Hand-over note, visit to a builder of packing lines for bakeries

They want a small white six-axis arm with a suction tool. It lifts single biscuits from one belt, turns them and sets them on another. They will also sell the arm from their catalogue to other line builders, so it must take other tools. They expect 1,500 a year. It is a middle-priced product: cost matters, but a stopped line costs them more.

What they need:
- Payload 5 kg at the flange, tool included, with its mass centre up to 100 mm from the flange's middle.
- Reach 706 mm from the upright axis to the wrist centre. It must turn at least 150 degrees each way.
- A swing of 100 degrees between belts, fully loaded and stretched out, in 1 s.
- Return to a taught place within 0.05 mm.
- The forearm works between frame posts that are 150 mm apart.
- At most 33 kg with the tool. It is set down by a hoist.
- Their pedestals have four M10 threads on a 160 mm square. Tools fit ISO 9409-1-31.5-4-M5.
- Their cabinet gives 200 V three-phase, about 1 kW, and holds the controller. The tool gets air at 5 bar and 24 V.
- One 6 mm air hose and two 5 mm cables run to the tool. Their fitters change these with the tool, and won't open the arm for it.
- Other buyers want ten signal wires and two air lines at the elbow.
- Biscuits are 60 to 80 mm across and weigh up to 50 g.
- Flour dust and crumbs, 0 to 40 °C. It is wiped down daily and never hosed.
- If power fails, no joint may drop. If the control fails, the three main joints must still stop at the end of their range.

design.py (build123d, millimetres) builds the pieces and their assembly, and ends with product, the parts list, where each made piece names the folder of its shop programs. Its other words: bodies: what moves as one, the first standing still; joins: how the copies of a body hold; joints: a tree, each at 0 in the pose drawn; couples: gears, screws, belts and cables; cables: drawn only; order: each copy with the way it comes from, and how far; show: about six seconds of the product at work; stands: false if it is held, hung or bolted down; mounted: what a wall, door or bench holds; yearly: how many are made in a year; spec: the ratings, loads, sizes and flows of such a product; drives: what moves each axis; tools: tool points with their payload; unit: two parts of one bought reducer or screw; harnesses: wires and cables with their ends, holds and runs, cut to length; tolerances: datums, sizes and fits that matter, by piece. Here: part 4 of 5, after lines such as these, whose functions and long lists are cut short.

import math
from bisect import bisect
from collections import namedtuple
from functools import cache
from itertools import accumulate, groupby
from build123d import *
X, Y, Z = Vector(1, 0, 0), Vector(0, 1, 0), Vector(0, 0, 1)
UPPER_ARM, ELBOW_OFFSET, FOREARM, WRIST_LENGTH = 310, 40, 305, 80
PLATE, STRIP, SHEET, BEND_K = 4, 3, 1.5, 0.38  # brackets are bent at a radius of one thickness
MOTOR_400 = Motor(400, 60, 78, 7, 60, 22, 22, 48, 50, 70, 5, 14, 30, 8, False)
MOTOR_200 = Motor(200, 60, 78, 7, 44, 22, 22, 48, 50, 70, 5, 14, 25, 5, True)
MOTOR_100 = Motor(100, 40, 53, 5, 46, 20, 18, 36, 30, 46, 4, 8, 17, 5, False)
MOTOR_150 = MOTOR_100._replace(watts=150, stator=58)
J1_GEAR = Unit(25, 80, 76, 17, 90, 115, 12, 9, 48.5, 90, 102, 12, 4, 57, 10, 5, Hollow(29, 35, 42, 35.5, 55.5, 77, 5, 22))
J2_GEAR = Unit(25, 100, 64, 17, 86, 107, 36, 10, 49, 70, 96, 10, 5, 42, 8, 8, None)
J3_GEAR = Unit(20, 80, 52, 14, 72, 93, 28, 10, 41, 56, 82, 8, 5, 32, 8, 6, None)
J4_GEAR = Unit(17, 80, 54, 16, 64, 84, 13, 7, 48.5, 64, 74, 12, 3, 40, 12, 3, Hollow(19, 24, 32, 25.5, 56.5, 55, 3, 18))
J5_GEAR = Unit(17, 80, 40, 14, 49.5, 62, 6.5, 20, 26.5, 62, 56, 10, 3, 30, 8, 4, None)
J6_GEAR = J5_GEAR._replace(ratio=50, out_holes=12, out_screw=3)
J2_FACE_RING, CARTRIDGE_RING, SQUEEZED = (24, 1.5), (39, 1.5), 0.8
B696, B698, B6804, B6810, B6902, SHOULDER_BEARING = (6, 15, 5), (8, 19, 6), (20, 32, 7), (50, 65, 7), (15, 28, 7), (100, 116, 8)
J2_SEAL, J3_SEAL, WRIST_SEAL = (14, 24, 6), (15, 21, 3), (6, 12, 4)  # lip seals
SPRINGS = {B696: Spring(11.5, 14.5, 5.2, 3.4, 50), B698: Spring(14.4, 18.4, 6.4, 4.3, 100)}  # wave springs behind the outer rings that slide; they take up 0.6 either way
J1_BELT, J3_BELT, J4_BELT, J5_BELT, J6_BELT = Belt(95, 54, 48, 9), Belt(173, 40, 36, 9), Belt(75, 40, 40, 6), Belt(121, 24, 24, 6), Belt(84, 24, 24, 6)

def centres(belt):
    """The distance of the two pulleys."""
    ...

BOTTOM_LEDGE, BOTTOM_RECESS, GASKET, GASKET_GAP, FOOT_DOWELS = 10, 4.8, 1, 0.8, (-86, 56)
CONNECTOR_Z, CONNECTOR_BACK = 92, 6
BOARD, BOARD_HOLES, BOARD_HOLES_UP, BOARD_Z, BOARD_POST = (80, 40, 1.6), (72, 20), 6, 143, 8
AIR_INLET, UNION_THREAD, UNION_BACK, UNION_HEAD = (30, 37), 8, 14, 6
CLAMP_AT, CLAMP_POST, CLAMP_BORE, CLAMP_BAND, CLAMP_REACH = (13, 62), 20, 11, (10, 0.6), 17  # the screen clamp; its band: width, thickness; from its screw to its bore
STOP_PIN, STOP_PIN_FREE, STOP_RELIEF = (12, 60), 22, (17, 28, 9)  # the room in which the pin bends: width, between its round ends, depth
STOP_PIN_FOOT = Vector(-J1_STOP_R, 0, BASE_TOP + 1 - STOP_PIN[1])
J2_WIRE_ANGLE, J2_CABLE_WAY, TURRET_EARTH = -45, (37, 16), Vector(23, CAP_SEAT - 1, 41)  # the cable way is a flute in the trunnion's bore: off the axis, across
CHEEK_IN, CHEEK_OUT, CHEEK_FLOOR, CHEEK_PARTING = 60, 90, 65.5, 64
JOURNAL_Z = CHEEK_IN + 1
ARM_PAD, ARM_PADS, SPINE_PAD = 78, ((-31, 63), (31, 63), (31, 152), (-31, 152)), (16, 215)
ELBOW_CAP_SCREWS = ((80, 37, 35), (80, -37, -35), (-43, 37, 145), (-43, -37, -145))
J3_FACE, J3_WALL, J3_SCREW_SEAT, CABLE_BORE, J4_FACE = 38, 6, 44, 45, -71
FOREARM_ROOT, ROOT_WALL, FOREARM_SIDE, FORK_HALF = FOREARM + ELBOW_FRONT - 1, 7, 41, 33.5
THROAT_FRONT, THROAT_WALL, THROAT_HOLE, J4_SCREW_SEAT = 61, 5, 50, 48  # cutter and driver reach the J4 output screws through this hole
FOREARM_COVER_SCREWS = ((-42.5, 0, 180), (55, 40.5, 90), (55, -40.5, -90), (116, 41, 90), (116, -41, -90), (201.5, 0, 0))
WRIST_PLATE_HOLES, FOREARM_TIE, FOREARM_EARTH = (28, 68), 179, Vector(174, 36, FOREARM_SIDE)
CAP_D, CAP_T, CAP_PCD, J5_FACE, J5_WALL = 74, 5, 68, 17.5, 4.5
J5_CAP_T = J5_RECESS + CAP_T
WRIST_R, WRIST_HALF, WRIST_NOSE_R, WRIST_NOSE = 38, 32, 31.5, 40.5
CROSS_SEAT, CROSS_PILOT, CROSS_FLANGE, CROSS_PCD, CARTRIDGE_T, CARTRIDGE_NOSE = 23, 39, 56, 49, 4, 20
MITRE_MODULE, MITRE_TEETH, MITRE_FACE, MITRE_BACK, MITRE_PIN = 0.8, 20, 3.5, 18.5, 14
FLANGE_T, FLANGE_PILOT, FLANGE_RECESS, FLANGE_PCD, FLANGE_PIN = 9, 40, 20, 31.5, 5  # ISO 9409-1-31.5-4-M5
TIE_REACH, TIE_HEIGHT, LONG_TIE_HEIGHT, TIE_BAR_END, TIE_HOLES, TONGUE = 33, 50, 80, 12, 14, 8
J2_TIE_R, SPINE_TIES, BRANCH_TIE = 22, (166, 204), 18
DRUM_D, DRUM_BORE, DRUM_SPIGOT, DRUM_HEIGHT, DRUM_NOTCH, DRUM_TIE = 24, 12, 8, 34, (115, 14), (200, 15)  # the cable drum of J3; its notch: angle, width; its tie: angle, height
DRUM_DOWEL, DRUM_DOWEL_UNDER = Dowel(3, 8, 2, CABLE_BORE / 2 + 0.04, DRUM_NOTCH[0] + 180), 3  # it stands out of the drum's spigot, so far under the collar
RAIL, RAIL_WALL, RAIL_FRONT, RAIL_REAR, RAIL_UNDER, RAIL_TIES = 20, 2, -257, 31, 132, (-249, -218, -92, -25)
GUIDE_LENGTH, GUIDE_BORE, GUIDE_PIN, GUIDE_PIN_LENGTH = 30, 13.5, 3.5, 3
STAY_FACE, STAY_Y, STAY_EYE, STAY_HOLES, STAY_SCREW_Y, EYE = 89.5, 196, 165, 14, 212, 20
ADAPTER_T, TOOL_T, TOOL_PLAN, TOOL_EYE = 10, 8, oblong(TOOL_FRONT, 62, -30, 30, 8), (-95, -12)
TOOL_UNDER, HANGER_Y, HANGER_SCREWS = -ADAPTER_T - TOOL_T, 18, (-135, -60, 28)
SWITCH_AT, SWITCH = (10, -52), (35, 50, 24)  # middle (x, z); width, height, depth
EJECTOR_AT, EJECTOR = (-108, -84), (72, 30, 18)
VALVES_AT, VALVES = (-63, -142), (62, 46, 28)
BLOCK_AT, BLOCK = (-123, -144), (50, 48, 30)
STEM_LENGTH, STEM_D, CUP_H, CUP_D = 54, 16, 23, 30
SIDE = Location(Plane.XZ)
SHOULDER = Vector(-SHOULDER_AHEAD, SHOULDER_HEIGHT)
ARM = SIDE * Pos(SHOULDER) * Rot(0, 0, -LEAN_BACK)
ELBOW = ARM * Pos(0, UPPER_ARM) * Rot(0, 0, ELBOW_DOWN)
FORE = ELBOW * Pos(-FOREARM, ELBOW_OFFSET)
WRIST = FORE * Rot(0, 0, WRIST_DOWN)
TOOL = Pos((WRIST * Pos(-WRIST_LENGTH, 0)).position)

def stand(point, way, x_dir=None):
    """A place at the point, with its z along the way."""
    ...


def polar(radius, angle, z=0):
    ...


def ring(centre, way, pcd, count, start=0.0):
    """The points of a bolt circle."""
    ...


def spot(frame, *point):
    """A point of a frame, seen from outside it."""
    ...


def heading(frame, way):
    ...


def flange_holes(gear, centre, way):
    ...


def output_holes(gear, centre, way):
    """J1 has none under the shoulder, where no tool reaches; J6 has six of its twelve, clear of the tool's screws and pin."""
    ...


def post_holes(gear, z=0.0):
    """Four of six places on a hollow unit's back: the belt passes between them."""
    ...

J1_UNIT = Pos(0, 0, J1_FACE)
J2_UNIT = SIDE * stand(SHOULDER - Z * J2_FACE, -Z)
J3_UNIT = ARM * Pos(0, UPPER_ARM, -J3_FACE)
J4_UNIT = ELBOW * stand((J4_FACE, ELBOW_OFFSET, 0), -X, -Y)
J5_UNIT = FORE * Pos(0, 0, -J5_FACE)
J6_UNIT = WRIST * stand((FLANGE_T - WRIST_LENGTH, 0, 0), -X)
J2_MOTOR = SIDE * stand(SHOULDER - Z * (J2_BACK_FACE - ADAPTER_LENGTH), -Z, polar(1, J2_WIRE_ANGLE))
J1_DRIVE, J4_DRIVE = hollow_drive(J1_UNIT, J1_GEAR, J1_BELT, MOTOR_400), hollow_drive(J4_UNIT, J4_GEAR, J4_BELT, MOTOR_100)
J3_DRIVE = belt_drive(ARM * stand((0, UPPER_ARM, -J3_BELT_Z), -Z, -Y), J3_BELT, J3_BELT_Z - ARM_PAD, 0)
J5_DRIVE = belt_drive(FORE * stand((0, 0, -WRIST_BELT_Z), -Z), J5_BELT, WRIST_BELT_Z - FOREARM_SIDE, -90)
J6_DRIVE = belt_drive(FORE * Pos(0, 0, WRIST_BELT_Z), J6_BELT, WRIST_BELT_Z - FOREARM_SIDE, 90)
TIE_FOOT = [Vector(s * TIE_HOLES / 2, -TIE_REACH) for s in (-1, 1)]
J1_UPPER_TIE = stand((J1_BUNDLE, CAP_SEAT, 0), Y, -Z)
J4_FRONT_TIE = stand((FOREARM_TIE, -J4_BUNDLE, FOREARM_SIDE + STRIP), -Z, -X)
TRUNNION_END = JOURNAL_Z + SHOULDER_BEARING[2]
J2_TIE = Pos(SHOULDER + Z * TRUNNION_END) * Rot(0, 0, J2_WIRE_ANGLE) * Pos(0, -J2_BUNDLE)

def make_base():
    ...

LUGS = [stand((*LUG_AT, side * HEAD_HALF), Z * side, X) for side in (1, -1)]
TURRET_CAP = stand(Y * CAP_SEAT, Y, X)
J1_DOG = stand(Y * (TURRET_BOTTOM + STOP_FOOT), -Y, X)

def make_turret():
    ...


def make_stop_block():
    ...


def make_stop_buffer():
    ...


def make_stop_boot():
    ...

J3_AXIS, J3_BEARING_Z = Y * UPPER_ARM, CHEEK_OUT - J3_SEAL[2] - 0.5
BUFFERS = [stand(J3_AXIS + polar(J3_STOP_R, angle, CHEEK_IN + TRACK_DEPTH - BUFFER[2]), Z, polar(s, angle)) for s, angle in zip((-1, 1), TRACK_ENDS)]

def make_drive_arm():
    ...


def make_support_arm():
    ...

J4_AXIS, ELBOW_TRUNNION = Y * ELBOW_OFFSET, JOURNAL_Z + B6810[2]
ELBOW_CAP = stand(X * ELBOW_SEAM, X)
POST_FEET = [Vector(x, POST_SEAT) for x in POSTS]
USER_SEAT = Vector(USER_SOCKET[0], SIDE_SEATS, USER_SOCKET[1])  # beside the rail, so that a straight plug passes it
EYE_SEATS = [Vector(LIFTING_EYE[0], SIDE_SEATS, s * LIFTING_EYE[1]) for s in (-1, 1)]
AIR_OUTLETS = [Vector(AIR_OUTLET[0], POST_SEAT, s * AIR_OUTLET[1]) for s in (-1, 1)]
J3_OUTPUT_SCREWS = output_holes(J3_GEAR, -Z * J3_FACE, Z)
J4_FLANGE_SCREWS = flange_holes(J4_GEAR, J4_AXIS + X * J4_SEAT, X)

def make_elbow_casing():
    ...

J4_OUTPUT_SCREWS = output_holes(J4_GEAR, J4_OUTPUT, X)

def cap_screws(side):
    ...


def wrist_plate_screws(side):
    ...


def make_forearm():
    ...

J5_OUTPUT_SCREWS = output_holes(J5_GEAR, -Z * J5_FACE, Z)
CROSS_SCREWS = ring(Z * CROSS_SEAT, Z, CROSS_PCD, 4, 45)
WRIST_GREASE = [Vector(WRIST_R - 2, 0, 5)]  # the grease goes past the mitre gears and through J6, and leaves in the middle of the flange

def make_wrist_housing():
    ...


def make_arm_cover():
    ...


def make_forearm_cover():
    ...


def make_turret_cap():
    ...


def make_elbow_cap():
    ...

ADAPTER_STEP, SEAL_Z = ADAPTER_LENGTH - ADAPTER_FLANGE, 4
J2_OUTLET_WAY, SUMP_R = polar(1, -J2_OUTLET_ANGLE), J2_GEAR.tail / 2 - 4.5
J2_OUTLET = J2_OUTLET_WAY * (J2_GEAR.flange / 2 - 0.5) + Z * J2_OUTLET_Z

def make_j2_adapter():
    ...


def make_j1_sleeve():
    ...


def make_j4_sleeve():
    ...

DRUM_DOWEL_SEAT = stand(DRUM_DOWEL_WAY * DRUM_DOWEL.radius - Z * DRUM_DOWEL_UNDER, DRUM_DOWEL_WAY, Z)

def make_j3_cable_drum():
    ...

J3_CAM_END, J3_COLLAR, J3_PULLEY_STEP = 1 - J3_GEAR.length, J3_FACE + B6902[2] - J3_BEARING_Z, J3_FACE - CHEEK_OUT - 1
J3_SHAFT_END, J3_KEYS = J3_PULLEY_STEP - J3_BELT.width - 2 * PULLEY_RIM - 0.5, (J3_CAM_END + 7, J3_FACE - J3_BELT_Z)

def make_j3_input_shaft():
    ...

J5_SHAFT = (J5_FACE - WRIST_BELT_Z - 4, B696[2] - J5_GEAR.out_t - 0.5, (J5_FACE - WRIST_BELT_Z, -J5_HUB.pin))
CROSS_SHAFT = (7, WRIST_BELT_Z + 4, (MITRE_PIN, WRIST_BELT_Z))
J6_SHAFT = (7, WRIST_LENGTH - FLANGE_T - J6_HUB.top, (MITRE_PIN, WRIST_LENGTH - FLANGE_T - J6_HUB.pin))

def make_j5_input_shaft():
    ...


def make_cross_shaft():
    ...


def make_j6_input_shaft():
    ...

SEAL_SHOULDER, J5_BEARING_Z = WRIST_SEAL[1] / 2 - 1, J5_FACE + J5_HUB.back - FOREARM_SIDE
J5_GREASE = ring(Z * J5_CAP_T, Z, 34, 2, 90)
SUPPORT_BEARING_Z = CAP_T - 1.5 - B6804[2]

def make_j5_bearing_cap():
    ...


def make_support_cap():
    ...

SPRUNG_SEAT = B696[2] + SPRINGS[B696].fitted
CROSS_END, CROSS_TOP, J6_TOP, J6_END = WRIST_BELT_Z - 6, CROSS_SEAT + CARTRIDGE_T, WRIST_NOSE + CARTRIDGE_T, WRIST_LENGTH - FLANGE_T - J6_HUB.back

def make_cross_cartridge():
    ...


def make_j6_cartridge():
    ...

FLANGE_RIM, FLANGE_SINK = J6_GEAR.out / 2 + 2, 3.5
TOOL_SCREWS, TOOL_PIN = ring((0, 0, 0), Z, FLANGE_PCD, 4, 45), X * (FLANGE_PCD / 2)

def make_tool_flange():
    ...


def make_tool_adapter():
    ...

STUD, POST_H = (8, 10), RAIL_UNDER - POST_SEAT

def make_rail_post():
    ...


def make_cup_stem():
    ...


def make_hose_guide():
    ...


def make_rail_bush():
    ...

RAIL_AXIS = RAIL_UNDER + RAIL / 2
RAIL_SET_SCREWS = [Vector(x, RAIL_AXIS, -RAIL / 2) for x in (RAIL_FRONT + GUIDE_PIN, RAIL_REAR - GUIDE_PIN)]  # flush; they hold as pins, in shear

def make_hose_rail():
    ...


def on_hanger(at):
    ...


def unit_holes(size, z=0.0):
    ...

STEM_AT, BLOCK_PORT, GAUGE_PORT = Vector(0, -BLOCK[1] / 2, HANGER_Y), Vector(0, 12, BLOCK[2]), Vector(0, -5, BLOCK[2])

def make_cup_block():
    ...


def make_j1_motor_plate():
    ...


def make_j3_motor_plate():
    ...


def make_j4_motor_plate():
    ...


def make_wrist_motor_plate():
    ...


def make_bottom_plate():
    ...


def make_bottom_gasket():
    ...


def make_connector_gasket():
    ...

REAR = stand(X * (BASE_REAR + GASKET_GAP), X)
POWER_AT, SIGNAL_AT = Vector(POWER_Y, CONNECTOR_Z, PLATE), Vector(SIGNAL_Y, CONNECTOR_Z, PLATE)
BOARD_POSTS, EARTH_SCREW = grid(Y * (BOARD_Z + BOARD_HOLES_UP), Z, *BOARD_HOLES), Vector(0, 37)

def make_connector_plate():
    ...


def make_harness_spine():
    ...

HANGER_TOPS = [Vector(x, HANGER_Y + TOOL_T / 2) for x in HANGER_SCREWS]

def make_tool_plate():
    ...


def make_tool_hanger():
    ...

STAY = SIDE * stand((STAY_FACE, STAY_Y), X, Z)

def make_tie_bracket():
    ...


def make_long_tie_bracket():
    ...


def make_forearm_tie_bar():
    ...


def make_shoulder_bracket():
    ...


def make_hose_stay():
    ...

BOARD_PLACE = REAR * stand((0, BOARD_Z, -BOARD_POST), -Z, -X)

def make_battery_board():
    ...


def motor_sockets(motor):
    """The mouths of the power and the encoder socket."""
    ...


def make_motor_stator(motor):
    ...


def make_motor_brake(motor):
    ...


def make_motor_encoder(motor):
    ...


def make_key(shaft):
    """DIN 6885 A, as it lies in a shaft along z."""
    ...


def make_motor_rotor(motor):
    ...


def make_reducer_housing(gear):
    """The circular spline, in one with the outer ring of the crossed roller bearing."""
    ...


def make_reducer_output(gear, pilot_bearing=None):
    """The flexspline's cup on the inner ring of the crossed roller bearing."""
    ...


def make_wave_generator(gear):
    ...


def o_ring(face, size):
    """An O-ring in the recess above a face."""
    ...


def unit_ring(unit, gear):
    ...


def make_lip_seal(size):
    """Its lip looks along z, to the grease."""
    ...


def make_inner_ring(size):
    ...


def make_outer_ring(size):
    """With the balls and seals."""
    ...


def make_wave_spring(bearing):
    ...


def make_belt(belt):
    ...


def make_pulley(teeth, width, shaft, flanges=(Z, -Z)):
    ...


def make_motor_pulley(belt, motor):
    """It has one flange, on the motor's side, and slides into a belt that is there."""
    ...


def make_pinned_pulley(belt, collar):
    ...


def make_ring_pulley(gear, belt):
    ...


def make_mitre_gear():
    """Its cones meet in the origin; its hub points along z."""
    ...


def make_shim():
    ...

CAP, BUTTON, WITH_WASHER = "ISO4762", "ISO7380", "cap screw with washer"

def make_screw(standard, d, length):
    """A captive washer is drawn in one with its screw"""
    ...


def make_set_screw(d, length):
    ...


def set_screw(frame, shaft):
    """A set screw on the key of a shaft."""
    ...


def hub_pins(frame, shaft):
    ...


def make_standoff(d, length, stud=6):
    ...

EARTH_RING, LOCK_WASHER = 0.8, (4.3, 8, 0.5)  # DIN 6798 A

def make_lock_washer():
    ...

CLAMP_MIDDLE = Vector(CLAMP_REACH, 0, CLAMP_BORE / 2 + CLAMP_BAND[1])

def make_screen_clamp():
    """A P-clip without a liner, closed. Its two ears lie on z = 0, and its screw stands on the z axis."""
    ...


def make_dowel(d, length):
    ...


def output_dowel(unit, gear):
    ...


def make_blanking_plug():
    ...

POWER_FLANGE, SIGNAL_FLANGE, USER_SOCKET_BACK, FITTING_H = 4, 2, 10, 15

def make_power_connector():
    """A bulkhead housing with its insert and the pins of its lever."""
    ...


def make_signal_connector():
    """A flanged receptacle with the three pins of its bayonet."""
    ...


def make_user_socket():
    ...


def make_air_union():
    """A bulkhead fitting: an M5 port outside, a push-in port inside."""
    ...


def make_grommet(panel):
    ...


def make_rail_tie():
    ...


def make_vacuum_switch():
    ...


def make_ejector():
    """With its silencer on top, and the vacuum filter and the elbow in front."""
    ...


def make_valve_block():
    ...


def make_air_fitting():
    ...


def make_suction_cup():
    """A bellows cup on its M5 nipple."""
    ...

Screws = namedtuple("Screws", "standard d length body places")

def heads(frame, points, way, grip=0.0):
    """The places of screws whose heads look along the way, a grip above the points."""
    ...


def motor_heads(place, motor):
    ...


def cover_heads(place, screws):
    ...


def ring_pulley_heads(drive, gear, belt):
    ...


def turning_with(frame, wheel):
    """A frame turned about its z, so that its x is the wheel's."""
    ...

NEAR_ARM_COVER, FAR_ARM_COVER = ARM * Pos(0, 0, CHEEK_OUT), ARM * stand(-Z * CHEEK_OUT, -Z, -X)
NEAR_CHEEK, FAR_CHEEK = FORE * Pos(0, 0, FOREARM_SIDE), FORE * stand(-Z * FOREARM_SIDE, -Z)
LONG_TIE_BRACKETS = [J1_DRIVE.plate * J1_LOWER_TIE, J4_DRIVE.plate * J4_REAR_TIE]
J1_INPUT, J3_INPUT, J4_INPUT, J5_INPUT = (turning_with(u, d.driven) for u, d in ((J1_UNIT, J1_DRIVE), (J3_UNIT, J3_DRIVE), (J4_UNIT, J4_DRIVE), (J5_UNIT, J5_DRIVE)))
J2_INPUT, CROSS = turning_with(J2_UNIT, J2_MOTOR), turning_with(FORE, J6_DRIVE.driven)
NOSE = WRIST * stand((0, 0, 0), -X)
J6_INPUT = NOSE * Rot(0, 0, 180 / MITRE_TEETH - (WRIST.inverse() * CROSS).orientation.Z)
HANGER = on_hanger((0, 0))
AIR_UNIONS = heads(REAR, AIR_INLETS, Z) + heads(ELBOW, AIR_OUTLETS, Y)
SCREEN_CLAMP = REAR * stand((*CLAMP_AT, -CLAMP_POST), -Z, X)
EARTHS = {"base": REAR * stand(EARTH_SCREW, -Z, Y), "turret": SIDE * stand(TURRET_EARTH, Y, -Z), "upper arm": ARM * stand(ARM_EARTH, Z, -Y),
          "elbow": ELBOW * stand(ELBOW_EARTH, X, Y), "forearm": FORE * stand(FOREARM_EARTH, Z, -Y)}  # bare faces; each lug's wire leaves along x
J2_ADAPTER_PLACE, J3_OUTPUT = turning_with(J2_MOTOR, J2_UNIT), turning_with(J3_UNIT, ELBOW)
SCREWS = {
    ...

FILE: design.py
    "J3 output screw": Screws(WITH_WASHER, 6, 18, "elbow", heads(ELBOW, J3_OUTPUT_SCREWS, Z, J3_WALL)),  # at 11 kN each, 125 N m
    "J4 flange screw": Screws(CAP, 3, 14, "elbow", heads(ELBOW, J4_FLANGE_SCREWS, -X, J4_GEAR.flange_t)),
    "J4 pulley screw": Screws(CAP, 3, 12, "J4 input", ring_pulley_heads(J4_DRIVE, J4_GEAR, J4_BELT)),
    "J4 motor screw": Screws(CAP, 4, 10, "elbow", motor_heads(J4_DRIVE.motor, MOTOR_150)),
    "J4 plate screw": Screws(CAP, 3, 12, "elbow", heads(J4_DRIVE.plate, post_holes(J4_GEAR), -Z)),
    "Elbow tie screw": Screws(CAP, 3, 8, "elbow", heads(LONG_TIE_BRACKETS[1], TIE_FOOT, Z, STRIP)),
    "Elbow cap screw": Screws(CAP, 4, 10, "elbow", cover_heads(ELBOW * ELBOW_CAP, ELBOW_CAP_SCREWS)),
    "Air outlet plug": Screws(BUTTON, 5, 6, "elbow", heads(ELBOW, AIR_OUTLETS, Y, UNION_HEAD)),
    "Rail screw": Screws(BUTTON, 5, 50, "elbow", heads(ELBOW, POST_FEET, Y, POST_H + RAIL_WALL)),
    "J4 output screw": Screws(WITH_WASHER, 3, 12, "forearm", heads(FORE, J4_OUTPUT_SCREWS, -X, ROOT_WALL)),  # at 3.7 kN each, 80 N m
    "J5 flange screw": Screws(CAP, 3, 25, "forearm", heads(J5_UNIT, flange_holes(J5_GEAR, -Z * J5_GEAR.front, Z), Z)),
    "J5 cap screw": Screws(CAP, 3, 14, "forearm", heads(FORE, cap_screws(-1), -Z, J5_CAP_T)),
    "J5 grease plug": Screws(BUTTON, 3, 6, "forearm", heads(FAR_CHEEK, J5_GREASE, Z)),
    "Support cap screw": Screws(CAP, 3, 12, "forearm", heads(FORE, cap_screws(1), Z, CAP_T)),
    "J5 motor screw": Screws(CAP, 4, 10, "forearm", motor_heads(J5_DRIVE.motor, MOTOR_100)),
    "J6 motor screw": Screws(CAP, 4, 10, "forearm", motor_heads(J6_DRIVE.motor, MOTOR_100)),
    "J5 plate screw": Screws(CAP, 3, 12, "forearm", heads(FORE, wrist_plate_screws(-1), -Z, MOTOR_100.plate)),
    "J6 plate screw": Screws(CAP, 3, 12, "forearm", heads(FORE, wrist_plate_screws(1), Z, MOTOR_100.plate)),
    "Forearm tie screw": Screws(CAP, 3, 8, "forearm", heads(FORE * J4_FRONT_TIE, TIE_FOOT, -Z)),
    "Near forearm cover screw": Screws(CAP, 3, 8, "forearm", cover_heads(NEAR_CHEEK, FOREARM_COVER_SCREWS)),
    "Far forearm cover screw": Screws(CAP, 3, 8, "forearm", cover_heads(FAR_CHEEK, FOREARM_COVER_SCREWS)),
    "J5 output screw": Screws(CAP, 4, 12, "wrist", heads(WRIST, J5_OUTPUT_SCREWS, Z, J5_WALL)),  # at 4 N m they carry 70 N m by friction, greased
    "Wrist grease plug": Screws(BUTTON, 5, 6, "wrist", heads(WRIST, WRIST_GREASE, X)),
    "Cross cartridge screw": Screws(CAP, 3, 10, "wrist", heads(WRIST, CROSS_SCREWS, Z, CARTRIDGE_T)),
    "J6 flange screw": Screws(CAP, 3, 30, "wrist", heads(J6_UNIT, flange_holes(J6_GEAR, -Z * J6_GEAR.front, Z), Z)),

    "J6 output screw": Screws(CAP, 3, 10, "flange", heads(J6_UNIT, output_holes(J6_GEAR, (0, 0, 0), Z), Z, FLANGE_T - FLANGE_SINK)),
    "J6 grease plug": Screws(BUTTON, 5, 6, "flange", [J6_UNIT]),
    "Tool screw": Screws(CAP, 5, 25, "flange", heads(TOOL, TOOL_SCREWS, -Z, -TOOL_UNDER)),
    "Hanger screw": Screws(CAP, 4, 16, "flange", heads(TOOL, HANGER_TOPS, Z, -ADAPTER_T)),
    "Switch screw": Screws(CAP, 4, 30, "flange", heads(on_hanger(SWITCH_AT), unit_holes(SWITCH), Z, SWITCH[2])),
    "Ejector screw": Screws(CAP, 4, 25, "flange", heads(on_hanger(EJECTOR_AT), unit_holes(EJECTOR), Z, EJECTOR[2])),
    "Valve screw": Screws(CAP, 4, 35, "flange", heads(on_hanger(VALVES_AT), unit_holes(VALVES), Z, VALVES[2])),
    "Cup block screw": Screws(CAP, 4, 35, "flange", heads(on_hanger(BLOCK_AT), unit_holes(BLOCK), Z, BLOCK[2])),
}

# ---- Bearings: size, place, and the body and copy of the inner and of the outer ring
Bearing = namedtuple("Bearing", "size place inner_body shaft outer_body housing")
BEARINGS = {
    "Shoulder bearing": Bearing(SHOULDER_BEARING, ARM * Pos(0, 0, JOURNAL_Z), "turret", "Turret-1", "upper arm", "Support arm-1"),
    "Elbow bearing": Bearing(B6810, ELBOW * Pos(0, 0, JOURNAL_Z), "elbow", "Elbow casing-1", "upper arm", "Support arm-1"),
    "J3 input bearing": Bearing(B6902, J3_UNIT * Pos(0, 0, J3_COLLAR - B6902[2]), "J3 input", "J3 input shaft-1", "upper arm", "Drive arm-1"),
    "J3 pilot bearing": Bearing(B698, J3_UNIT * Pos(0, 0, -J3_GEAR.out_t), "J3 input", "J3 input shaft-1", "elbow", "J3 reducer output-1"),
    "J5 input bearing": Bearing(B696, FAR_CHEEK * Pos(0, 0, J5_BEARING_Z), "J5 input", "J5 input shaft-1", "forearm", "J5 bearing cap-1"),
    "J5 pilot bearing": Bearing(B696, J5_UNIT * Pos(0, 0, -J5_GEAR.out_t), "J5 input", "J5 input shaft-1", "wrist", "J5 reducer output-1"),
    "Wrist bearing": Bearing(B6804, NEAR_CHEEK * Pos(0, 0, SUPPORT_BEARING_Z), "wrist", "Cross cartridge-1", "forearm", "Support cap-1"),
    "Cross gear bearing": Bearing(B696, FORE * Pos(0, 0, MITRE_BACK), "cross shaft", "Cross shaft-1", "wrist", "Cross cartridge-1"),
    "Cross pulley bearing": Bearing(B696, FORE * Pos(0, 0, CROSS_END - B696[2]), "cross shaft", "Cross shaft-1", "wrist", "Cross cartridge-1"),
    "J6 gear bearing": Bearing(B696, NOSE * Pos(0, 0, MITRE_BACK), "J6 input", "J6 input shaft-1", "wrist", "J6 cartridge-1"),
    "J6 cam bearing": Bearing(B696, NOSE * Pos(0, 0, J6_END - B696[2]), "J6 input", "J6 input shaft-1", "wrist", "J6 cartridge-1"),
}


def screws(name):
    row = SCREWS[name]
    return [place * make_screw(row.standard, row.d, row.length) for place in row.places]


def inner_ring(name):
    return BEARINGS[name].place * make_inner_ring(BEARINGS[name].size)


def outer_ring(name):
    return BEARINGS[name].place * make_outer_ring(BEARINGS[name].size)


def wave_spring(name, side):
    """The spring on one side of a bearing's outer ring."""
    row = BEARINGS[name]
    return row.place * Pos(0, 0, row.size[2] if side > 0 else -SPRINGS[row.size].fitted) * make_wave_spring(row.size)


def standoffs(unit, gear):
    return [place * make_standoff(gear.hollow.post_screw, gear.hollow.post) for place in heads(unit, post_holes(gear), -Z, gear.length)]


if __name__ == "__main__":
    arm_cover, forearm_cover, wrist_plate, long_tie_bracket, rail_post = make_arm_cover(), make_forearm_cover(), make_wrist_motor_plate(), make_long_tie_bracket(), make_rail_post()
    stop_buffer, stop_boot = make_stop_buffer(), make_stop_boot()
    assembly = Compound(children=[
        Pos() * make_base(),  # Base-1
        Pos(0, 0, BOTTOM_RECESS - GASKET_GAP - SHEET) * make_bottom_plate(),  # Bottom plate-1
        Pos(0, 0, BOTTOM_RECESS - GASKET_GAP) * make_bottom_gasket(),  # Bottom gasket-1
        REAR * Pos(0, 0, -GASKET) * make_connector_gasket(),  # Connector gasket-1
        REAR * make_connector_plate(),  # Connector plate-1
        REAR * Pos(POWER_AT) * make_power_connector(),  # Power connector-1
        REAR * Pos(SIGNAL_AT) * make_signal_connector(),  # Signal connector-1
        *[place * make_standoff(3, BOARD_POST, PLATE) for place in heads(REAR, BOARD_POSTS, -Z)],  # Board standoff
        SCREEN_CLAMP * Pos(0, 0, -CLAMP_POST) * make_standoff(4, CLAMP_POST, PLATE),  # Clamp standoff-1
        SCREEN_CLAMP * make_screen_clamp(),  # Screen clamp-1
        *[place * Pos(0, 0, EARTH_RING) * make_lock_washer() for place in EARTHS.values()],  # Earth lock washer
        *[place * make_air_union() for place in AIR_UNIONS],  # Air union
        BOARD_PLACE * make_battery_board(),  # Battery board-1
        Pos(STOP_PIN_FOOT) * make_dowel(*STOP_PIN),  # Stop pin-1
        SIDE * J1_DOG * make_stop_block(),  # Stop block-1
        *[SIDE * place * stop_boot for place in LUGS],  # Stop boot
        *[ARM * place * stop_buffer for place in BUFFERS],  # Stop buffer
        SIDE * J1_UPPER_TIE * make_tie_bracket(),  # Tie bracket-1
        FORE * J4_FRONT_TIE * make_forearm_tie_bar(),  # Forearm tie bar-1
        *[place * long_tie_bracket for place in LONG_TIE_BRACKETS],  # Long tie bracket
        J1_UNIT * make_reducer_housing(J1_GEAR),  # J1 reducer housing-1
        J1_UNIT * make_reducer_output(J1_GEAR),  # J1 reducer output-1
        output_dowel(J1_UNIT, J1_GEAR),  # J1 dowel-1
        J1_INPUT * make_wave_generator(J1_GEAR),  # J1 wave generator-1
        J1_DRIVE.driven * make_ring_pulley(J1_GEAR, J1_BELT),  # J1 input pulley-1
        *standoffs(J1_UNIT, J1_GEAR),  # J1 standoff
        J1_DRIVE.plate * make_j1_motor_plate(),  # J1 motor plate-1
        J1_DRIVE.motor * make_motor_stator(MOTOR_400),  # J1 motor stator-1
        J1_DRIVE.motor * make_motor_brake(MOTOR_400),  # J1 motor brake-1
        J1_DRIVE.motor * make_motor_encoder(MOTOR_400),  # J1 motor encoder-1
        J1_DRIVE.rotor * make_motor_rotor(MOTOR_400),  # J1 motor rotor-1
        J1_DRIVE.driver * make_motor_pulley(J1_BELT, MOTOR_400),  # J1 motor pulley-1
        set_screw(J1_DRIVE.driver, MOTOR_400.shaft),  # Key set screw-1
        J1_DRIVE.belt * make_belt(J1_BELT),  # J1 belt-1
        SIDE * make_turret(),  # Turret-1
        SIDE * TURRET_CAP * make_turret_cap(),  # Turret cap-1
        J1_UNIT * make_j1_sleeve(),  # J1 cable sleeve-1
        SIDE * J2_TIE * make_shoulder_bracket(),  # Shoulder bracket-1
        J2_UNIT * make_reducer_housing(J2_GEAR),  # J2 reducer housing-1
        turning_with(J2_UNIT, ARM) * make_reducer_output(J2_GEAR),  # J2 reducer output-1
        J2_INPUT * make_wave_generator(J2_GEAR),  # J2 wave generator-1
        unit_ring(J2_UNIT, J2_GEAR),  # J2 O-ring-1
        J2_ADAPTER_PLACE * make_j2_adapter(),  # J2 adapter-1
        J2_ADAPTER_PLACE * stand(J2_OUTLET, J2_OUTLET_WAY, Z) * make_set_screw(5, 6),  # J2 outlet plug-1
        J2_MOTOR * Pos(0, 0, SEAL_Z) * make_lip_seal(J2_SEAL),  # J2 shaft seal-1
        J2_MOTOR * make_motor_stator(MOTOR_400),  # J2 motor stator-1
        J2_MOTOR * make_motor_brake(MOTOR_400),  # J2 motor brake-1
        J2_MOTOR * make_motor_encoder(MOTOR_400),  # J2 motor encoder-1
        J2_MOTOR * make_motor_rotor(MOTOR_400),  # J2 motor rotor-1
        ARM * make_drive_arm(),  # Drive arm-1
        ARM * make_support_arm(),  # Support arm-1
        o_ring(J2_UNIT, J2_FACE_RING),  # J2 output O-ring-1
        NEAR_ARM_COVER * arm_cover,  # Arm cover-1
        FAR_ARM_COVER * arm_cover,  # Arm cover-2
        ARM * Pos(0, 0, ARM_PAD) * make_harness_spine(),  # Harness spine-1
        J3_UNIT * make_reducer_housing(J3_GEAR),  # J3 reducer housing-1
        J3_OUTPUT * make_reducer_output(J3_GEAR, B698),  # J3 reducer output-1
        output_dowel(J3_OUTPUT, J3_GEAR),  # J3 dowel-1
        J3_INPUT * make_wave_generator(J3_GEAR),  # J3 wave generator-1
        unit_ring(J3_UNIT, J3_GEAR),  # J3 O-ring-1
        J3_INPUT * make_j3_input_shaft(),  # J3 input shaft-1
        ARM * Pos(J3_AXIS - Z * CHEEK_OUT) * make_lip_seal(J3_SEAL),  # J3 shaft seal-1
        *[J3_INPUT * Pos(0, 0, z) * make_key(14) for z in J3_KEYS],  # Parallel key
        J3_DRIVE.driven * make_pulley(J3_BELT.driven, J3_BELT.width, MOTOR_200.shaft),  # J3 input pulley-1
        set_screw(J3_DRIVE.driven, MOTOR_200.shaft),  # Key set screw-2
        J3_DRIVE.plate * make_j3_motor_plate(),  # J3 motor plate-1
        J3_DRIVE.motor * make_motor_stator(MOTOR_200),  # J3 motor stator-1
        J3_DRIVE.motor * make_motor_brake(MOTOR_200),  # J3 motor brake-1
        J3_DRIVE.motor * make_motor_encoder(MOTOR_200),  # J3 motor encoder-1
        J3_DRIVE.rotor * make_motor_rotor(MOTOR_200),  # J3 motor rotor-1
        J3_DRIVE.driver * make_motor_pulley(J3_BELT, MOTOR_200),  # J3 motor pulley-1
        set_screw(J3_DRIVE.driver, MOTOR_200.shaft),  # Key set screw-3
        J3_DRIVE.belt * make_belt(J3_BELT),  # J3 belt-1
        ELBOW * make_elbow_casing(),  # Elbow casing-1
        ELBOW * ELBOW_CAP * make_elbow_cap(),  # Elbow cap-1
        ELBOW * Pos(0, 0, ELBOW_TRUNNION) * make_j3_cable_drum(),  # J3 cable drum-1
        ELBOW * Pos(0, 0, ELBOW_TRUNNION) * DRUM_DOWEL_SEAT * Pos(0, 0, DRUM_DOWEL.proud - DRUM_DOWEL.length) * make_dowel(DRUM_DOWEL.d, DRUM_DOWEL.length),  # Drum dowel-1
        ELBOW * stand(USER_SEAT, Y) * make_user_socket(),  # User socket-1
        *[place * make_set_screw(8, 8) for place in heads(ELBOW, EYE_SEATS, Y)],  # Eyebolt plug
        J4_UNIT * make_reducer_housing(J4_GEAR),  # J4 reducer housing-1
        J4_UNIT * make_reducer_output(J4_GEAR),  # J4 reducer output-1
        output_dowel(J4_UNIT, J4_GEAR),  # J4 dowel-1
        J4_INPUT * make_wave_generator(J4_GEAR),  # J4 wave generator-1
        J4_DRIVE.driven * make_ring_pulley(J4_GEAR, J4_BELT),  # J4 input pulley-1
        *standoffs(J4_UNIT, J4_GEAR),  # J4 standoff
        J4_DRIVE.plate * make_j4_motor_plate(),  # J4 motor plate-1
        J4_DRIVE.motor * make_motor_stator(MOTOR_150),  # J4 motor stator-1
        J4_DRIVE.motor * make_motor_brake(MOTOR_150),  # J4 motor brake-1
        J4_DRIVE.motor * make_motor_encoder(MOTOR_150),  # J4 motor encoder-1
        J4_DRIVE.rotor * make_motor_rotor(MOTOR_150),  # J4 motor rotor-1
        J4_DRIVE.driver * make_motor_pulley(J4_BELT, MOTOR_150),  # J4 motor pulley-1
        set_screw(J4_DRIVE.driver, MOTOR_150.shaft),  # Set screw-1
        J4_DRIVE.belt * make_belt(J4_BELT),  # J4 belt-1
        FORE * make_forearm(),  # Forearm-1
        J4_UNIT * make_j4_sleeve(),  # J4 cable sleeve-1
        FORE * stand(X * THROAT_FRONT, X) * make_blanking_plug(),  # Throat plug-1
        NEAR_CHEEK * forearm_cover,  # Forearm cover-1
        FAR_CHEEK * forearm_cover,  # Forearm cover-2
        J5_DRIVE.plate * Pos(centres(J5_BELT) - centres(J6_BELT), 0) * wrist_plate,  # Wrist motor plate-1
        J5_DRIVE.motor * make_motor_stator(MOTOR_100),  # J5 motor stator-1
        J5_DRIVE.motor * make_motor_brake(MOTOR_100),  # J5 motor brake-1
        J5_DRIVE.motor * make_motor_encoder(MOTOR_100),  # J5 motor encoder-1
        J5_DRIVE.rotor * make_motor_rotor(MOTOR_100),  # J5 motor rotor-1
        J5_DRIVE.driver * make_motor_pulley(J5_BELT, MOTOR_100),  # J5 motor pulley-1
        set_screw(J5_DRIVE.driver, MOTOR_100.shaft),  # Set screw-2
        J5_DRIVE.belt * make_belt(J5_BELT),  # J5 belt-1
        J5_DRIVE.driven * make_pinned_pulley(J5_BELT, False),  # J5 input pulley-1
        J5_INPUT * make_j5_input_shaft(),  # J5 input shaft-1
        *hub_pins(J5_INPUT, J5_SHAFT),  # J5 hub pin
        FAR_CHEEK * stand(Z * J5_CAP_T, -Z) * make_lip_seal(WRIST_SEAL),  # Wrist shaft seal-1
        FAR_CHEEK * make_j5_bearing_cap(),  # J5 bearing cap-1
        J5_UNIT * make_reducer_housing(J5_GEAR),  # J5 reducer housing-1
        turning_with(J5_UNIT, WRIST) * make_reducer_output(J5_GEAR, B696),  # J5 reducer output-1
        J5_INPUT * make_wave_generator(J5_GEAR),  # J5 wave generator-1
        unit_ring(J5_UNIT, J5_GEAR),  # J5 O-ring-1
        J6_DRIVE.plate * wrist_plate,  # Wrist motor plate-2
        J6_DRIVE.motor * make_motor_stator(MOTOR_100),  # J6 motor stator-1
        J6_DRIVE.motor * make_motor_brake(MOTOR_100),  # J6 motor brake-1
        J6_DRIVE.motor * make_motor_encoder(MOTOR_100),  # J6 motor encoder-1
        J6_DRIVE.rotor * make_motor_rotor(MOTOR_100),  # J6 motor rotor-1
        J6_DRIVE.driver * make_motor_pulley(J6_BELT, MOTOR_100),  # J6 motor pulley-1
        set_screw(J6_DRIVE.driver, MOTOR_100.shaft),  # Set screw-3
        J6_DRIVE.belt * make_belt(J6_BELT),  # J6 belt-1
        J6_DRIVE.driven * make_pinned_pulley(J6_BELT, True),  # J6 input pulley-1
        NEAR_CHEEK * make_support_cap(),  # Support cap-1
        WRIST * make_wrist_housing(),  # Wrist housing-1
        WRIST * make_cross_cartridge(),  # Cross cartridge-1
        CROSS * make_cross_shaft(),  # Cross shaft-1
        CROSS * make_mitre_gear(),  # Mitre gear-1
        *hub_pins(CROSS, CROSS_SHAFT),  # Cross hub pin
        FORE * stand(Z * (CROSS_END - SPRUNG_SEAT - 0.5), -Z) * make_lip_seal(WRIST_SEAL),  # Wrist shaft seal-2
        *[frame * Pos(0, 0, MITRE_BACK) * make_shim() for frame in (CROSS, J6_INPUT)],  # Mitre shim
        *[o_ring(WRIST * face, CARTRIDGE_RING) for face in (stand(Z * CROSS_SEAT, -Z), stand(-X * WRIST_NOSE, X))],  # Cartridge O-ring
        NOSE * make_j6_cartridge(),  # J6 cartridge-1
        J6_INPUT * make_j6_input_shaft(),  # J6 input shaft-1
        J6_INPUT * make_mitre_gear(),  # Mitre gear-2
        *hub_pins(J6_INPUT, J6_SHAFT),  # J6 hub pin
        J6_UNIT * make_reducer_housing(J6_GEAR),  # J6 reducer housing-1
        J6_UNIT * make_reducer_output(J6_GEAR),  # J6 reducer output-1
        turning_with(J6_UNIT, J6_INPUT) * make_wave_generator(J6_GEAR),  # J6 wave generator-1
        unit_ring(J6_UNIT, J6_GEAR),  # J6 O-ring-1
        J6_UNIT * make_tool_flange(),  # Tool flange-1
        output_dowel(J6_UNIT, J6_GEAR),  # J6 dowel-1
        *[place * rail_post for place in heads(ELBOW, POST_FEET, Y)],  # Rail post
        ELBOW * make_hose_rail(),  # Hose rail-1
        *[ELBOW * Pos(x, RAIL_AXIS) * make_rail_tie() for x in RAIL_TIES],  # Rail tie
        ELBOW * stand((RAIL_FRONT, RAIL_AXIS), -X, -Z) * make_hose_guide(),  # Hose guide-1
        ELBOW * stand((RAIL_REAR, RAIL_AXIS), X, -Z) * make_rail_bush(),  # Rail bush-1
        *[place * make_set_screw(3, GUIDE_PIN_LENGTH) for place in heads(ELBOW, RAIL_SET_SCREWS, -Z)],  # Rail set screw
        STAY * make_hose_stay(),  # Hose stay-1
        Pos(STAY_EYE, 0, STAY_Y) * make_grommet(PLATE),  # Stay grommet-1
        TOOL * make_tool_adapter(),  # Tool adapter-1
        TOOL * Pos(-TOOL_PIN - Z * 15) * make_dowel(FLANGE_PIN, 20),  # Tool dowel-1
        TOOL * Pos(0, 0, TOOL_UNDER) * make_tool_plate(),  # Tool plate-1
        TOOL * Pos(*TOOL_EYE, TOOL_UNDER) * make_grommet(TOOL_T),  # Tool grommet-1
        HANGER * Pos(0, 0, -TOOL_T) * make_tool_hanger(),  # Tool hanger-1
        on_hanger(SWITCH_AT) * make_vacuum_switch(),  # Vacuum switch-1
        on_hanger(EJECTOR_AT) * make_ejector(),  # Ejector-1
        on_hanger(VALVES_AT) * make_valve_block(),  # Valve block-1
        on_hanger(BLOCK_AT) * make_cup_block(),  # Cup block-1
        on_hanger(BLOCK_AT) * stand(BLOCK_PORT, Z) * make_air_fitting(),  # Air fitting-1
        on_hanger(BLOCK_AT) * stand(GAUGE_PORT, Z) * make_air_fitting(),  # Air fitting-2
        on_hanger(BLOCK_AT) * stand(STEM_AT, -Y) * make_cup_stem(),  # Cup stem-1
        on_hanger(BLOCK_AT) * stand(STEM_AT - Y * STEM_LENGTH, -Y) * make_suction_cup(),  # Suction cup-1
        inner_ring("Shoulder bearing"),  # Shoulder bearing inner ring-1
        outer_ring("Shoulder bearing"),  # Shoulder bearing outer ring-1
        inner_ring("Elbow bearing"),  # Elbow bearing inner ring-1
        outer_ring("Elbow bearing"),  # Elbow bearing outer ring-1
        inner_ring("J3 input bearing"),  # J3 input bearing inner ring-1
        outer_ring("J3 input bearing"),  # J3 input bearing outer ring-1
        inner_ring("J3 pilot bearing"),  # J3 pilot bearing inner ring-1
        outer_ring("J3 pilot bearing"),  # J3 pilot bearing outer ring-1
        inner_ring("J5 input bearing"),  # J5 input bearing inner ring-1
        outer_ring("J5 input bearing"),  # J5 input bearing outer ring-1
        inner_ring("J5 pilot bearing"),  # J5 pilot bearing inner ring-1
        outer_ring("J5 pilot bearing"),  # J5 pilot bearing outer ring-1
        inner_ring("Wrist bearing"),  # Wrist bearing inner ring-1
        outer_ring("Wrist bearing"),  # Wrist bearing outer ring-1
        inner_ring("Cross gear bearing"),  # Cross gear bearing inner ring-1
        outer_ring("Cross gear bearing"),  # Cross gear bearing outer ring-1
        inner_ring("Cross pulley bearing"),  # Cross pulley bearing inner ring-1
        outer_ring("Cross pulley bearing"),  # Cross pulley bearing outer ring-1
        inner_ring("J6 gear bearing"),  # J6 gear bearing inner ring-1
        outer_ring("J6 gear bearing"),  # J6 gear bearing outer ring-1
        inner_ring("J6 cam bearing"),  # J6 cam bearing inner ring-1
        outer_ring("J6 cam bearing"),  # J6 cam bearing outer ring-1
        wave_spring("J3 pilot bearing", 1),  # J3 wave spring-1
        *[wave_spring(name, side) for name, side in (("J5 pilot bearing", 1), ("Cross pulley bearing", -1), ("J6 cam bearing", -1))],  # Wrist wave spring
        *screws("J1 flange screw"),  # J1 flange screw
        *screws("J1 pulley screw"),  # J1 pulley screw
        *screws("J1 motor screw"),  # J1 motor screw
        *screws("J1 plate screw"),  # J1 plate screw
        *screws("Base tie screw"),  # Base tie screw
        *screws("Power connector screw"),  # Power connector screw
        *screws("Signal connector screw"),  # Signal connector screw
        *screws("Base earth screw"),  # Base earth screw
        *screws("Turret earth screw"),  # Turret earth screw
        *screws("Upper arm earth screw"),  # Upper arm earth screw
        *screws("Elbow earth screw"),  # Elbow earth screw
        *screws("Forearm earth screw"),  # Forearm earth screw
        *screws("Board screw"),  # Board screw
        *screws("Screen clamp screw"),  # Screen clamp screw
        *screws("Connector plate screw"),  # Connector plate screw
        *screws("Air inlet plug"),  # Air inlet plug
        *screws("Bottom plate screw"),  # Bottom plate screw
        *screws("J1 output screw"),  # J1 output screw
        *screws("Turret stop screw"),  # Turret stop screw
        *screws("J2 motor screw"),  # J2 motor screw
        *screws("J2 cam screw"),  # J2 cam screw
        *screws("J2 flange screw"),  # J2 flange screw
        *screws("Turret tie screw"),  # Turret tie screw
        *screws("Shoulder bracket screw"),  # Shoulder bracket screw
        *screws("Turret cap screw"),  # Turret cap screw
        *screws("Hose stay screw"),  # Hose stay screw
        *screws("J2 output screw"),  # J2 output screw
        *screws("J2 grease plug"),  # J2 grease plug
        *screws("J3 flange screw"),  # J3 flange screw
        *screws("J3 motor screw"),  # J3 motor screw
        *screws("J3 plate screw"),  # J3 plate screw
        *screws("J3 grease plug"),  # J3 grease plug
        *screws("Web screw"),  # Web screw
        *screws("Buffer screw"),  # Buffer screw
        *screws("Spine screw"),  # Spine screw
        *screws("Near arm cover screw"),  # Near arm cover screw
        *screws("Far arm cover screw"),  # Far arm cover screw
        *screws("J3 output screw"),  # J3 output screw
        *screws("J4 flange screw"),  # J4 flange screw
        *screws("J4 pulley screw"),  # J4 pulley screw
        *screws("J4 motor screw"),  # J4 motor screw
        *screws("J4 plate screw"),  # J4 plate screw
        *screws("Elbow tie screw"),  # Elbow tie screw
        *screws("Elbow cap screw"),  # Elbow cap screw
        *screws("Air outlet plug"),  # Air outlet plug
        *screws("Rail screw"),  # Rail screw
        *screws("J4 output screw"),  # J4 output screw
        *screws("J5 flange screw"),  # J5 flange screw
        *screws("J5 cap screw"),  # J5 cap screw
        *screws("J5 grease plug"),  # J5 grease plug
        *screws("Support cap screw"),  # Support cap screw
        *screws("J5 motor screw"),  # J5 motor screw
        *screws("J6 motor screw"),  # J6 motor screw
        *screws("J5 plate screw"),  # J5 plate screw
        *screws("J6 plate screw"),  # J6 plate screw
        *screws("Forearm tie screw"),  # Forearm tie screw
        *screws("Near forearm cover screw"),  # Near forearm cover screw
        *screws("Far forearm cover screw"),  # Far forearm cover screw
        *screws("J5 output screw"),  # J5 output screw
        *screws("Wrist grease plug"),  # Wrist grease plug
        *screws("Cross cartridge screw"),  # Cross cartridge screw
        *screws("J6 flange screw"),  # J6 flange screw
        *screws("J6 output screw"),  # J6 output screw
        *screws("J6 grease plug"),  # J6 grease plug
        *screws("Tool screw"),  # Tool screw
        *screws("Hanger screw"),  # Hanger screw
        *screws("Switch screw"),  # Switch screw
        *screws("Ejector screw"),  # Ejector screw
        *screws("Valve screw"),  # Valve screw
        *screws("Cup block screw"),  # Cup block screw
    ])


# ---- Wiring, inside the arm
def base_connector(on, at, pins, amps, keyed):
    """The back of a base connector's insert. Its contacts are crimped"""
    middle = Vector(at.X, at.Y, PLATE - CONNECTOR_BACK)
    return {"on": on, "by": "solder", "at": spot(REAR, middle), "out": -X, "pins": {str(pin): spot(REAR, middle + p) for pin, p in pins.items()}, "amps": amps, "keyed": keyed}

POWER_PINS = {k + 1: Vector(4 * (k % 6 - 2.5), 5 * (3 - k // 6)) for k in range(42)} | {"PE": -Y * 24}  # the earth contact makes first and breaks last
SIGNAL_PINS = dict(enumerate((p for pcd, count in ((21, 17), (13.5, 11), (5.5, 4)) for p in ring((0, 0, 0), Z, pcd, count)), 1))


def earth(link):
    place = EARTHS[link]
    return {f"{link} earth": {"on": f"{link.capitalize()} earth screw-1", "by": "ring M4", "at": place.position, "out": heading(place, X), "row": heading(place, Z)}}


def inline_pair(first, second, plug, at, out, row):
    """The two halves of a plug pair under the elbow's cap."""
    return [{"by": plug, "at": spot(ELBOW, at), "out": heading(ELBOW, way), "row": heading(ELBOW, row), "mates": other, "body": "elbow"} for way, other in ((out, second), (-out, first))]


def motor_plugs(number):
    place, motor, *_ = MOTORS[number]
    on = f"J{number} motor {'encoder' if motor.tail_sockets else 'stator'}-1"
    return {f"J{number} {use}": {"on": on, "by": plug, "at": (place * mouth).position, "out": heading(place * mouth, Z), "row": heading(place * mouth, X), "keyed": "by label and lead length"}
            for use, plug, mouth in zip(("power", "encoder"), ("Micro-Fit 2x3", "DF11 8"), motor_sockets(motor))}


def power_wires(number, start, end):
    """Phases, earth and brake of a motor between two ends, each (name, the pins before its first)."""
    *_, size, amps = MOTORS[number]
    leads = (("U", size, "red", amps), ("V", size, "white", amps), ("W", size, "blue", amps), ("PE", size, "green-yellow", 0), ("BRAKE+", 24, "yellow", 0.3), ("BRAKE-", 24, "brown", 0.3))
    return [[net if net == "PE" else f"J{number}_{net}", *(f"{name}.{before + k}" for name, before in (start, end)), f"AWG{awg} {FLEX} {colour}", load]
            for k, (net, awg, colour, load) in enumerate(leads, 1)]


def cores(start, end, leads):
    """The leads of a cable between two ends, each (name, the pins before its first)."""
    return {"from": start[0], "to": end[0], "cores": [[net, str(start[1] + k), str(end[1] + k), colour, load] for k, (net, colour, load) in enumerate(leads, 1)]}


def twisted(start, end, *leads):
    """Two single wires laid round each other, with no jacket."""
    return {"kind": f"AWG28 {FLEX} twisted pair without jacket, torsion-rated", "d": round(2 * AWG28, 1), **cores(start, end, leads)}


def screened(start, end, *leads):
    """Twisted cores under a screen of tinned copper and a jacket. The screen's drain wire takes the pin after the last core."""
    return {"kind": f"1x{len(leads)}xAWG28 screened robot cable, twisted, PUR jacket, torsion-rated", "d": SCREENED[len(leads)], **cores(start, end, (*leads, ("SCREEN", "drain", 0)))}


def encoder_leads(number, supply, data, end):
    """An encoder's supply and battery with their common return, and its RS-485 data. Contacts 4 and 7 of its socket bond the two screens to the motor's frame."""
    return [screened(supply, end, ("+5V", "red", 0.15), ("GND", "black", 0.15), (f"BAT{number}", "orange", 0.001)),
            screened(data, (end[0], end[1] + 4), (f"J{number}_SD+", "blue", 0.02), (f"J{number}_SD-", "white", 0.02))]


def jackets(number, body, frame, at, along):
    """Where the room over an encoder's plug is low, the jackets end just before it, and only cores and drain wires turn into it."""
    return {f"J{number} jackets": {"by": "strip", "body": body, **hold(frame, at, along)}}


def encoder_tails(number):
    end = (f"J{number} jackets", 0)
    return [[net, f"J{number} jackets.{pin}", f"J{number} encoder.{pin}", f"AWG28 {FLEX} {colour}", load]
            for lead in encoder_leads(number, end, end, end) for net, _, pin, colour, load in lead["cores"]]


def earth_wires(*pins):
    return [["PE", a, b, f"AWG18 {FLEX} green-yellow"] for a, b in zip(pins, pins[1:])]


def user_pairs(start, before, end):
    return [twisted((start, before + k), (end, k), (f"USER{k + 1}", "violet", 0.3), (f"USER{k + 2}", "white", 0.3)) for k in range(0, 10, 2)]


def hold(frame, at, along, tie=None):
    return {"at": spot(frame, at), "along": heading(frame, Vector(along).normalized()), **({"tie": tie} if tie else {})}


def run(start, length, end, frame=Pos(), *points):
    return [start, length, *(spot(frame, p) for p in points), end]


def braided(*run_of):
    return {"via": run(*run_of), "cover": "braid"}


FLEX = "PTFE flex 600 V"  # fine-stranded; the wires lie loose and greased wherever a joint moves them, and wear a braid only where they rest
AWG28, SCREENED = 0.78, {2: 2.7, 3: 2.8}  # over its insulation; over the jacket of a screened cable, by its cores
MOTORS = {1: (J1_DRIVE.motor, MOTOR_400, 20, 2.8), 2: (J2_MOTOR, MOTOR_400, 20, 2.8), 3: (J3_DRIVE.motor, MOTOR_200, 22, 1.6),
          4: (J4_DRIVE.motor, MOTOR_150, 24, 1.3), 5: (J5_DRIVE.motor, MOTOR_100, 24, 0.9), 6: (J6_DRIVE.motor, MOTOR_100, 24, 0.9)}  # place, motor, AWG, amps
POWER_ENDS = {n: (f"J{n} power", 0) if n < 5 else ("wrist power", 6 * (n - 5)) for n in MOTORS}  # where the arm's harness ends
ENCODER_ENDS = {n: (f"J{n} encoder", 0) for n in (1, 2, 3)} | {4: ("J4 jackets", 0), 5: ("wrist signal", 0), 6: ("wrist signal", 7)}
WRIST_POWER = inline_pair("Arm.wrist power", "Wrist.wrist power", "Micro-Fit 2x7", (66, 16, -4), Z, X)
WRIST_SIGNAL = inline_pair("Arm.wrist signal", "Wrist.wrist signal", "DF11 14", (56, 27, -4), Z, X)
USER_PLUG = inline_pair("Arm.user plug", "User lead.user plug", "DF11 10", (36, 56, 33), X, Y)
UP, J2_WAY = Pos(), SIDE * Pos(SHOULDER) * Rot(0, 0, J2_WIRE_ANGLE)
ARM_HARNESS = {  # threaded from the base upward, small plugs first
    "name": "Arm",
    "after": "J4 plate screw-1",
    "ends": {
        "power": base_connector("Power connector-1", POWER_AT, POWER_PINS, 10, "rectangular, with levers"), "signal": base_connector("Signal connector-1", SIGNAL_AT, SIGNAL_PINS, 5, "round, with a bayonet"),
        "supply": {"board": "Battery board-1", "ref": "J1"}, "backup": {"board": "Battery board-1", "ref": "J2"},
        "wrist power": WRIST_POWER[0], "wrist signal": WRIST_SIGNAL[0], "user plug": USER_PLUG[0],
        **earth("base"), **earth("turret"), **earth("upper arm"), **earth("elbow"),
        **{name: {"on": f"Air union-{k + 1}", "by": "fitting", "at": spot(place, 0, 0, -UNION_BACK), "out": heading(place, -Z)}
           for k, (name, place) in enumerate(zip(("inlet A", "inlet B", "outlet A", "outlet B"), AIR_UNIONS))},
        **motor_plugs(1), **motor_plugs(2), **motor_plugs(3), **motor_plugs(4), **jackets(4, "elbow", ELBOW, (23, 25, 13), (0.7, 0.35, -0.6)),
    },
    "holds": {
        "screen clamp": hold(SCREEN_CLAMP, CLAMP_MIDDLE, Y) | {"by": "Screen clamp-1", "after": "@connector plate"},  # the twelve screens are bared here, and lie round the user pairs against the band
        "board fork": hold(UP, (86, 42, 36), (1, 0, 0.15)), "power fork": hold(UP, (84, -42, 56), (1, 0, 0.2)),
        "under J1": hold(UP, (0, 0, 48), Z, "Long tie bracket-1"), "over J1": hold(UP, (0, 0, 268), Z, "Tie bracket-1"),
        "turret fork": hold(J2_WAY, (72, 12, 12), (-0.6, -0.75, 0.25)),
        "past the flute": hold(J2_WAY, (J2_CABLE_WAY[0], 0, TRUNNION_END + 7), Z, "Shoulder bracket-1"),  # it keeps the harness off the support arm's bore
        "behind J2": hold(J2_WAY, (J2_TIE_R, 0, TRUNNION_END + 26), (-1, 0, 0.2), "Shoulder bracket-1"),
        "past J2": hold(ARM, (0, SPINE_TIES[0], 87), Y, "Harness spine-1"), "under the spine": hold(ARM, (BRANCH_TIE, ARM_PADS[2][1], ARM_PAD - 3), -Y, "Harness spine-1"),
        "web fork": hold(ARM, (3, 112, 50), (-0.2, -0.3, -1)),
        "before J3": hold(ARM, (0, SPINE_TIES[1], 87), Y, "Harness spine-1"),
        "past J3": hold(ELBOW, polar(DRUM_D / 2 + 6, DRUM_TIE[0], ELBOW_TRUNNION + DRUM_TIE[1]), polar(1, DRUM_TIE[0] - 90, -0.15), "J3 cable drum-1") | {"after": "J3 cable drum-1"},
        "in the elbow": hold(ELBOW, (-2, TONGUE / 2 + 6, 42), (0.35, -0.2, -1), "J4 motor plate-1"), "elbow fork": hold(ELBOW, (34, 20, 25), (1, 0.3, 0.1)),
    },
    "runs": [
        run("power", 70, "power fork", UP, (110, -33, 78)), run("base earth", 85, "power fork", UP, (124, -6, 56), (108, -32, 64)),
        run("power fork", 125, "under J1", UP, (56, -39, 41), (35, -25, 24), (12, -9, 24)),
        run("signal", 45, "screen clamp", UP, (118, 28, 84)), run("backup", 92, "screen clamp", UP, (104, 9, 121), (103, 20, 104), (110, 28, 88)),
        run("signal", 70, "supply", UP, (112, 34, 98), (106, 34, 118)),
        run("screen clamp", 47, "board fork", UP, (107, 35, 40)),
        run("board fork", 120, "under J1", UP, (58, 37, 29), (36, 21, 22), (13, 5, 25)),
        run("inlet A", 58, "power fork"), run("inlet B", 52, "board fork"),
        run("power fork", 118, "J1 power", UP, (47, -42, 62), (22, -32, 82), (12, -12, 99)), run("board fork", 146, "J1 encoder", UP, (49, 42, 41), (17, 40, 55), (0, 20, 76)),
        run("under J1", 238, "over J1", UP, (0, 0, 120), (0, 0, 200), (-18, -8, 236)), run("over J1", 44, "turret fork", J2_WAY, (89, 26, 4)),
        run("over J1", 80, "turret earth", SIDE, (-4, 286, 14), (10, 276, 22)),
        run("turret fork", 38, "J2 power"), run("turret fork", 36, "J2 encoder"),
        braided("turret fork", 83, "past the flute", J2_WAY, (57, 1, 22), (43, 0, 38), (37, 0, 58)), run("past the flute", 27, "behind J2"),
        run("behind J2", 199, "past J2", ARM, (-12, 22, 94), (-18, 70, 92), (-8, 125, 89)),
        braided("past J2", 132, "under the spine", ARM, (-3, 196, 89), (13, 211, 86), (32, 201, 76), (29, 176, 70)), braided("under the spine", 55, "web fork", ARM, (12, 126, 70)),
        run("web fork", 34, "J3 power"), run("web fork", 38, "J3 encoder"),
        run("past J2", 58, "upper arm earth"), run("past J2", 38, "before J3"),
        run("before J3", 286, "past J3", ARM, (-18, 255, 91), (-30, 300, 96), (-24, 333, 97), (0, 344, 95), (28, 331, 91), (32, 301, 87), (18, 283, 84)),
        braided("past J3", 55, "in the elbow", ELBOW, (-18, 6, 78), (-12, 13, 66), (-7, 12, 54)),
        braided("in the elbow", 47, "elbow fork", ELBOW, (12, 12, 25)),
        run("in the elbow", 60, "J4 power", ELBOW, (6, 19, 24), (13, 31, 12)), run("in the elbow", 44, "J4 jackets"), run("J4 jackets", 24, "J4 encoder"),
        run("elbow fork", 65, "user plug", ELBOW, (55, 28, 27), (58, 46, 31)), run("elbow fork", 50, "elbow earth", ELBOW, (53, 14, 35)),
        run("elbow fork", 92, "outlet A", ELBOW, (52, 39, 17), (42, 55, -5)), run("elbow fork", 73, "outlet B", ELBOW, (50, 37, 24), (42, 57, 19)),
        run("elbow fork", 48, "wrist power", ELBOW, (57, 20, 23)), run("elbow fork", 40, "wrist signal", ELBOW, (52, 26, 18)),
    ],
    "wires": [
        *(wire for n in MOTORS for wire in power_wires(n, ("power", 6 * (n - 1)), POWER_ENDS[n])),
        *earth_wires("power.PE", "base earth.1", "turret earth.1", "upper arm earth.1", "elbow earth.1", "wrist power.13"),  # each lug is for 2.5 mm2, and takes two wires
        ["+5V_IN", "signal.19", "supply.1", f"AWG24 {FLEX} red", 0.9], ["GND", "signal.20", "supply.2", f"AWG24 {FLEX} black", 0.9], ["SENSE", "signal.21", "supply.3", f"AWG26 {FLEX} orange", 0.001],
        *encoder_tails(4),
    ],
    "cables": [*(lead for n in MOTORS for lead in encoder_leads(n, ("backup", 4 * (n - 1)), ("signal", 3 * (n - 1)), ENCODER_ENDS[n])), *user_pairs("signal", 21, "user plug"),
               *({"kind": "PU hose 3x2", "d": 3, "from": f"inlet {k}", "to": f"outlet {k}"} for k in "AB")],
}
WRIST_HARNESS = {  # threaded from the elbow forward; it comes off with the forearm, and frees the belt of J4
    "name": "Wrist",
    "after": "Forearm tie screw-1",
    "ends": {"wrist power": WRIST_POWER[1], "wrist signal": WRIST_SIGNAL[1], **earth("forearm"), **motor_plugs(5), **motor_plugs(6),
             **jackets(5, "forearm", FORE, (156, 40, 0), (-0.55, 0.35, -0.75)), **jackets(6, "forearm", FORE, (104, 41, 10), -X)},
    "holds": {"behind J4": hold(ELBOW, (70, ELBOW_OFFSET, 0), -X, "Long tie bracket-2"), "past J4": hold(FORE, (FOREARM_TIE, -3, FOREARM_SIDE - 4), Y, "Forearm tie bar-1"),
              "wrist fork": hold(FORE, (172, 25, 22), (-0.4, 0.45, -0.8))},
    "runs": [
        run("wrist power", 80, "behind J4", ELBOW, (74, 21, -28), (87, 31, -25), (88, 39, -9)), run("wrist signal", 96, "behind J4", ELBOW, (62, 24, -25), (78, 23, -31), (90, 28, -22), (89, 36, -6)),
        run("behind J4", 270, "past J4", FORE, (300, 0, 0), (228, 0, 0), (207, -3, -5), (193, -15, -11), (182, -29, -4), (177, -33, 14), (178, -24, 30)),
        run("past J4", 35, "wrist fork"), run("past J4", 32, "forearm earth"),
        run("wrist fork", 70, "J5 power", FORE, (164, 38, 2), (153, 43, -16)), run("wrist fork", 32, "J5 jackets"), run("J5 jackets", 21, "J5 encoder"),
        run("wrist fork", 102, "J6 power", FORE, (155, 38, 12), (108, 41, 18)), run("wrist fork", 78, "J6 jackets", FORE, (155, 37, 9)), run("J6 jackets", 21, "J6 encoder"),
    ],
    "wires": [*(wire for n in (5, 6) for wire in power_wires(n, POWER_ENDS[n], (f"J{n} power", 0))), *earth_wires("wrist power.13", "forearm earth.1"), *encoder_tails(5), *encoder_tails(6)],
    "cables": [lead for n in (5, 6) for lead in encoder_leads(n, ENCODER_ENDS[n], ("wrist signal", ENCODER_ENDS[n][1] + 4), (f"J{n} jackets", 0))],
}
USER_BACK = USER_SEAT - Y * USER_SOCKET_BACK
